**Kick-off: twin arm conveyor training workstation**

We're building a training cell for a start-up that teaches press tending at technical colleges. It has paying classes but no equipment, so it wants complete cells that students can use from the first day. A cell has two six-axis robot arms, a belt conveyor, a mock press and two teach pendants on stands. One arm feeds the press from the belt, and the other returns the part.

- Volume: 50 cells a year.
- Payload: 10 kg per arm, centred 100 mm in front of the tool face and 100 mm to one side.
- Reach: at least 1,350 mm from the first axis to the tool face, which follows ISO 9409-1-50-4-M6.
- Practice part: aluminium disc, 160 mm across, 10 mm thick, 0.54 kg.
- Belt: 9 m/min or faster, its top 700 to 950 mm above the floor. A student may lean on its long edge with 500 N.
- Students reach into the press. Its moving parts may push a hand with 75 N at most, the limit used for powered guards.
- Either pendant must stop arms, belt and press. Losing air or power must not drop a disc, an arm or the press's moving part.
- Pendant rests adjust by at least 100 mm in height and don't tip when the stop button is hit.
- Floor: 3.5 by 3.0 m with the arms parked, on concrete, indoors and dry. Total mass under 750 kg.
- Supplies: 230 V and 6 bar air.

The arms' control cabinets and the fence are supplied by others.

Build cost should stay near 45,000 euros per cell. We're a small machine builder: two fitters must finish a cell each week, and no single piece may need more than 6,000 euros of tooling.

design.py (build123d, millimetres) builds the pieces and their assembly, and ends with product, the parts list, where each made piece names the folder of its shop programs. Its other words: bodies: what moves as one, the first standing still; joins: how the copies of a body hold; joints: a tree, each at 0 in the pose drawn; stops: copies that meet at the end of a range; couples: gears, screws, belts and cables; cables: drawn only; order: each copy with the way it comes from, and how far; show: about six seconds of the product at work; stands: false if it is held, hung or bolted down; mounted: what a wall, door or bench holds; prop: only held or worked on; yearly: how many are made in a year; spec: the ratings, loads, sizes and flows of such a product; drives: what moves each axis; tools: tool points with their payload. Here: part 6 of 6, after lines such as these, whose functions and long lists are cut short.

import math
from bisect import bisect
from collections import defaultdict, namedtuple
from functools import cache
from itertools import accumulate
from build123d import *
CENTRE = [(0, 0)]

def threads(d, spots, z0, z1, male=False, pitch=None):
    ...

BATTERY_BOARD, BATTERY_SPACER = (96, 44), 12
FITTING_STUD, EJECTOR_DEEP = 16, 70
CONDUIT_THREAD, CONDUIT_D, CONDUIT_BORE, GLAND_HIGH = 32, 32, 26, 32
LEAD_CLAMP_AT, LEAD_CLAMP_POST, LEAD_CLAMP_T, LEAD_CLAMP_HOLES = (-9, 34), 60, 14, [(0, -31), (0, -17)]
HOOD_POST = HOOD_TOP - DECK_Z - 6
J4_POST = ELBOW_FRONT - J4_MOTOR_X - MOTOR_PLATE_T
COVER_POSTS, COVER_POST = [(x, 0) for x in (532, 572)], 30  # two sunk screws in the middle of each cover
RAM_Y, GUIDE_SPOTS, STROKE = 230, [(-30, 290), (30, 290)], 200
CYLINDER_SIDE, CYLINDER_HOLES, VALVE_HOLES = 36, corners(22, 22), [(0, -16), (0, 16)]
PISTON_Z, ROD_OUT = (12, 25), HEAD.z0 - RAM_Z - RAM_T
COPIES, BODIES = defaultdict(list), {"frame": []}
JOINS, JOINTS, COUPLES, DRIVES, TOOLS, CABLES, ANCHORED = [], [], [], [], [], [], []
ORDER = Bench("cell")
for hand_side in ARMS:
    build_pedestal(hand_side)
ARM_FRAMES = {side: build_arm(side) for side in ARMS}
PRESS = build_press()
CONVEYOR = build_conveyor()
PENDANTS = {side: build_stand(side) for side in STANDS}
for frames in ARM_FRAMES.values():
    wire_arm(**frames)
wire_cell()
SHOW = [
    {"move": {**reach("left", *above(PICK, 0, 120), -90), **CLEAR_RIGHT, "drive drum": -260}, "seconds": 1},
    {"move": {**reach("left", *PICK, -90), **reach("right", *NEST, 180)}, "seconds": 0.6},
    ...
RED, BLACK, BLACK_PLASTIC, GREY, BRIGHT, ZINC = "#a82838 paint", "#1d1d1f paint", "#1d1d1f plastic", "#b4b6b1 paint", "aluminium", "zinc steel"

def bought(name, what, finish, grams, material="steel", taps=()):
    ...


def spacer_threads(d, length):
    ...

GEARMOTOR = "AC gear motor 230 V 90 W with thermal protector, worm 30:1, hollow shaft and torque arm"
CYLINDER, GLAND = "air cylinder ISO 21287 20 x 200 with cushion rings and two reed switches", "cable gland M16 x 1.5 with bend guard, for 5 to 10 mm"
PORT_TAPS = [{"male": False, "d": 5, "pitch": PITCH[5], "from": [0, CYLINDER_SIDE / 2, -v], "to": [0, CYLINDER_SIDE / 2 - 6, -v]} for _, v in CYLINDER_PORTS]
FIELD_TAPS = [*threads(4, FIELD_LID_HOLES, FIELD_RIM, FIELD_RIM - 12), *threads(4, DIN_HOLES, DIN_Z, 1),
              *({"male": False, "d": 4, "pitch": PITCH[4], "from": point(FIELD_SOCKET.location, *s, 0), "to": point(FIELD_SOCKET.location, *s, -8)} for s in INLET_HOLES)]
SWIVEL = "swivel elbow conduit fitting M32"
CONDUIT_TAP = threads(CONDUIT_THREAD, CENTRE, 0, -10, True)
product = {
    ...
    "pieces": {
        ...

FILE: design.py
        **bought("Air fitting", "bulkhead push-in fitting M10 for 6 mm tube", "nickel", 17, "brass", threads(10, CENTRE, 0, -FITTING_STUD, True)),
        **bought("Ejector", "compact vacuum ejector 6 bar with silencer, supply and blow-off valves 24 V 2 W, non-return valve and vacuum switch", BRIGHT, 90, "aluminium", threads(10, CENTRE, 0, -12)),
        **bought("Conduit gland", "conduit fitting M32 with strain relief insert", BLACK_PLASTIC, 30, "PA6", CONDUIT_TAP),
        **bought("Conduit swivel", SWIVEL, BLACK_PLASTIC, 9, "PA6", CONDUIT_TAP), **bought("Swivel elbow", SWIVEL, BLACK_PLASTIC, 36, "PA6"),
        **bought("Clamp post", f"hexagon spacer M5 x {LEAD_CLAMP_POST}", ZINC, 25, taps=spacer_threads(5, LEAD_CLAMP_POST)),
        **bought("Cover post", f"hexagon spacer M3 x {COVER_POST}", "brass", 7, "brass", spacer_threads(3, COVER_POST)),
        **bought("Board spacer", f"hexagon spacer M3 x {BATTERY_SPACER}", "brass", 3, "brass", spacer_threads(3, BATTERY_SPACER)),
        **bought("Motor spacer", f"hexagon spacer M4 x {J4_POST}", ZINC, 9, taps=spacer_threads(4, J4_POST)),
        **bought("Hood post", f"hexagon spacer M5 x {HOOD_POST}", ZINC, 84, taps=spacer_threads(5, HOOD_POST)),
        **bought("Suction cup", "bellows suction cup 30 mm on an M8 stem", "#77787a plastic", 24, "brass and NBR", threads(8, CENTRE, 0, -20, True)),
        **bought("Manifold", "push-in manifold, one 6 mm and four 4 mm ports", "white plastic", 15, "PBT"),
        **bought("Slot nut", "slot 8 nut M6", ZINC, 11, taps=threads(6, CENTRE, -1.5, -10)),
        **bought("Corner bracket", "corner bracket 40 x 40", "#76787a paint", 55, "aluminium"),
        **bought("Gearmotor", GEARMOTOR, "#8a8d90 paint", 4300, "aluminium"), **bought("Gearmotor output", GEARMOTOR, "steel", 300),
        **bought("Socket box", "supply box 230 V 10 A with circuit breaker, 30 mA RCD, fused 24 V 2 A power supply and plug", "#c9c9bd plastic", 420, "ABS"),
        **bought("Torque bush", "rubber and steel bush 6.6 x 20 x 30", "black rubber", 25, "steel and rubber"), **bought("Earth lug", "toothed ring terminal M6 for the earth wire", "nickel", 2, "copper"),
        **bought("Field box", "die-cast enclosure 250 x 150 x 100 with clamping cable entries", "dark grey paint", 1020, "aluminium", FIELD_TAPS),
        **bought("Field box lid", "enclosure lid 250 x 150 with gasket", "dark grey paint", 300, "aluminium"), **bought("DIN rail", "top-hat rail EN 60715 35 x 7.5 x 230", ZINC, 80),
        **bought("Terminal strip", "24 three-level terminals 400 V 10 A with earth feet and end clamps, for a 35 mm rail", "grey plastic", 290, "PA6"),
        **bought("Safety relay", "two-channel safety relay 24 V 2 W with monitored reset, feedback loop and eight NO contacts 250 V 6 A", "#d8b418 plastic", 330, "PA6"),
        **bought("Belt contactor", "contactor 230 V 9 A AC-3, coil 24 V 3 W with suppressor, three NO contacts and one NC mirror contact", "grey plastic", 230, "PA6"),
        **bought("Motor breaker", "miniature circuit breaker 230 V 1 A, curve D, one pole and neutral", "white plastic", 120, "PA6"),
        **bought("Reset button", "push button 22 mm, one NO contact 24 V", "#2858a8 plastic", 25, "PA6", threads(22, CENTRE, 0, -12, True, 1)),
        **bought("Dump valve", "3/2 dump valve 24 V 2 W, normally closed, with soft start, silencer, filter and 6 bar regulator", "#8a8d90 paint", 480, "aluminium"),
        "Disc": {"bought": "practice blank 160 x 10", "finish": BRIGHT, "material": "aluminium", "grams": 540, "prop": True},
        **bought("Weld nut", "weld nut DIN 929 M12", GREY, 15, taps=threads(12, CENTRE, 0, 10)),
        **bought("Key", "parallel key DIN 6885 A 5 x 5 x 30", "steel", 6), **bought("Input key", "parallel key DIN 6885 A 5 x 5 x 10", "steel", 1.8),
        **bought("Belt sensor", "flat photoelectric sensor 24 V with background suppression", "#2a2a2c plastic", 4, "PBT"),
        **bought("Sensor", "photoelectric sensor M12 24 V", "#2a2a2c plastic", 20, "brass", threads(12, CENTRE, 0, -38, True, 1)),
        **{k: v for d, pitch, grams in ((12, 1, 2.8), (16, 1.5, 3.8), (16, 1, 5), (22, 1, 8.5))
           for k, v in bought(f"Nut M{d}x{pitch}", f"panel nut M{d} x {pitch}", "nickel", grams, "brass", threads(d, CENTRE, 0, 4, False, pitch)).items()},
        **bought("Nut M32x1.5", "lock nut M32 x 1.5", BLACK_PLASTIC, 4.5, "PA6", threads(CONDUIT_THREAD, CENTRE, 0, 6)),
        **bought("Levelling foot", "levelling foot 72 mm M12", "#96604f paint", 210, taps=threads(12, CENTRE, 28, 88, True)),
        **bought("Guide rod", "hardened and ground shaft 12 h6 x 340, one end tapped M6", "chrome", 298, taps=threads(6, CENTRE, 0, 18)),
        **bought("Cylinder", CYLINDER, BRIGHT, 540, "aluminium", threads(5, CYLINDER_HOLES, 0, 14) + PORT_TAPS), **bought("Piston", CYLINDER, "chrome", 160, taps=threads(6, CENTRE, -ROD_OUT, 16 - ROD_OUT)),
        **bought("Throttle", "one-way flow control valve M5 with pilot-operated check, pilot ratio 2:1, for 6 mm tube and a 4 mm pilot tube", "nickel", 22, "brass", threads(5, CENTRE, 0, -4, True)),
        **bought("Valve", "5/3 solenoid valve 24 V 3 W, closed centre, with terminals and fixed, relieving regulators of 1 and 3 bar", BRIGHT, 260, "aluminium"),
        **bought("Air distributor", "push-in distributor, two 8 mm and two 4 mm ports", "white plastic", 15, "PBT"),
        **bought("Cable gland", GLAND, BLACK_PLASTIC, 12, "PA6", threads(16, CENTRE, 0, -9, True, 1.5)), **bought("Pendant gland", GLAND, "#d0705a plastic", 12, "PA6", threads(16, CENTRE, 0, -9, True, 1.5)),
        **bought("Tube insert", "weld-in tube insert M10 for 28 x 2 tube", "steel", 60, taps=threads(10, CENTRE, 0, 24)),
        **bought("Knob", "star knob 46 with M8 x 20 stud", BLACK_PLASTIC, 40, "steel and PA6", threads(8, CENTRE, 0, 20, True)),
        **bought("Screen", "8 inch touch panel computer 24 V 8 W", "#5c6163 plastic", 330, "glass"), **bought("USB port", "panel USB socket with flap", "#a8404a plastic", 18, "PBT"),
        **bought("Stop button", "emergency stop button 22 mm, two NC contacts 24 V", "#c8323a plastic", 45, "PA6", threads(22, CENTRE, 0, -12, True, 1)),
        **bought("Selector", "three-position key switch 16 mm, three poles 24 V", BLACK_PLASTIC, 20, "PA6", threads(16, CENTRE, 0, -12, True, 1)),
        **bought("Enabling switch", "three-position enabling switch, two channels 24 V", BLACK_PLASTIC, 12, "PA6", threads(12, CENTRE, 0, -12, True, 1)),
    },
    # The pedestals, the conveyor and the stands are anchored to the floor; the press stands free.
    "stands": False,
    "mounted": ANCHORED,
    "bodies": BODIES,
    "joins": JOINS,
    "joints": JOINTS,
    "stops": [{"joint": "ram", "at": at, "between": PRESS["cylinder"][::-1]} for at in (0, STROKE)],
    "couples": COUPLES,
    "drives": DRIVES,
    "tools": TOOLS,
    # Supplies (the arms' control cabinets are left out):
    #   Each arm's power connector: six servo drives on 220 V. J1, J2 (8 A rated, 24 A peak) and J3 (4 and 12 A) have the nine 40 A contacts,
    #     J4 to J6 (1.5 and 4.5 A) nine of the twelve of 10 A; the earth is on its frame, and has a screw of its own in the base.
    #   Its signal connector, 41 contacts of 60: 24 V 4 A for the six brakes (12) and the ejector's valves and switch (5), 5 V 1 A and data for the six encoders (24).
    #     3.6 V from the battery board keeps the encoders' turn counts.
    #   Every motor has one hybrid lead with three phases and earth, a brake pair and the screened encoder pairs, which ends in a keyed plug. The leads are pulled in
    #     with their contacts crimped on and their plugs' shells off. J6's lead ends at a coupler in the fork. Two torsion leads of 4 mm go on from there, and are changed by themselves:
    #     they lie free for 660 mm in bends of 7.5 diameters or more, so that J5's 115 degrees twist them by under 180 degrees a metre.
    #     The hybrid leads are robot torsion cable for 360 degrees a metre each way. Those of J5 and J6 take J4's twist between the elbow's gland and their clip and coupler in the fork.
    #   Air at 6 bar: base fitting, ejector. Vacuum: ejector, arm harness, forearm fitting, spiral tube, manifold, four cups.
    #   The supply box on the floor gives the field box 230 V behind its breaker and RCD, and 24 V 2 A behind its fuse.
    #   Belt, 230 V 0.8 A: motor breaker, safety contacts 1 and 2 (live and neutral), two poles of the belt contactor, gearmotor. The earth goes to the gearmotor, the rail and a screw on the leg.
    #     The left arm's controller is its driver: a start pulse pulls the contactor in, which then holds by its third pole until the controller's run output drops, as it does when the belt's sensor sees a blank.
    #   24 V, always on (1 A): the safety relay, both pendants, the belt's sensor, and by the valve's terminals the nest's sensor and the reed switches.
    #   24 V behind safety contacts 3 and 4 (plus and return, 0.4 A): the belt contactor's coil, the dump valve and both solenoids of the press valve, which the controller's relay outputs switch.
    #   Safety contacts 5 to 8 go by the field box's signal connector to the two cabinets, two channels each, and hold their servo contactors in. That connector also takes the controllers' inputs and outputs.
    #   Press air at 6 bar: dump valve, distributor, and from there the valve and the pilots of both throttles' checks. A check opens at half the pressure behind it, 1.5 bar against the 3 bar side,
    #     so both are open in either stroke, and both shut when the line is vented.
    #   Each pendant: screen and key board on its orange cable, which also takes the two channels of the enabling switch and of the key switch to the cabinet's safety circuit.
    #     Both stop buttons lie in the safety relay's two channels. Either opens all eight contacts: the belt stops, the arms' brakes close, the press valve centres, its air is dumped,
    #     the checks hold the ram, and the cups keep their blank. The relay comes back only by the reset button, and only if the belt contactor's mirror contact is closed; nothing moves until a new start.
    "cables": CABLES,
    "order": ORDER.steps,
    "show": SHOW,
    # The mass is an estimate: two arms of 150 kg, two pedestals of 55, the press 90, the conveyor 67, two stands of 16.
    "spec": {"grams": 599000, "volts": 230},
}
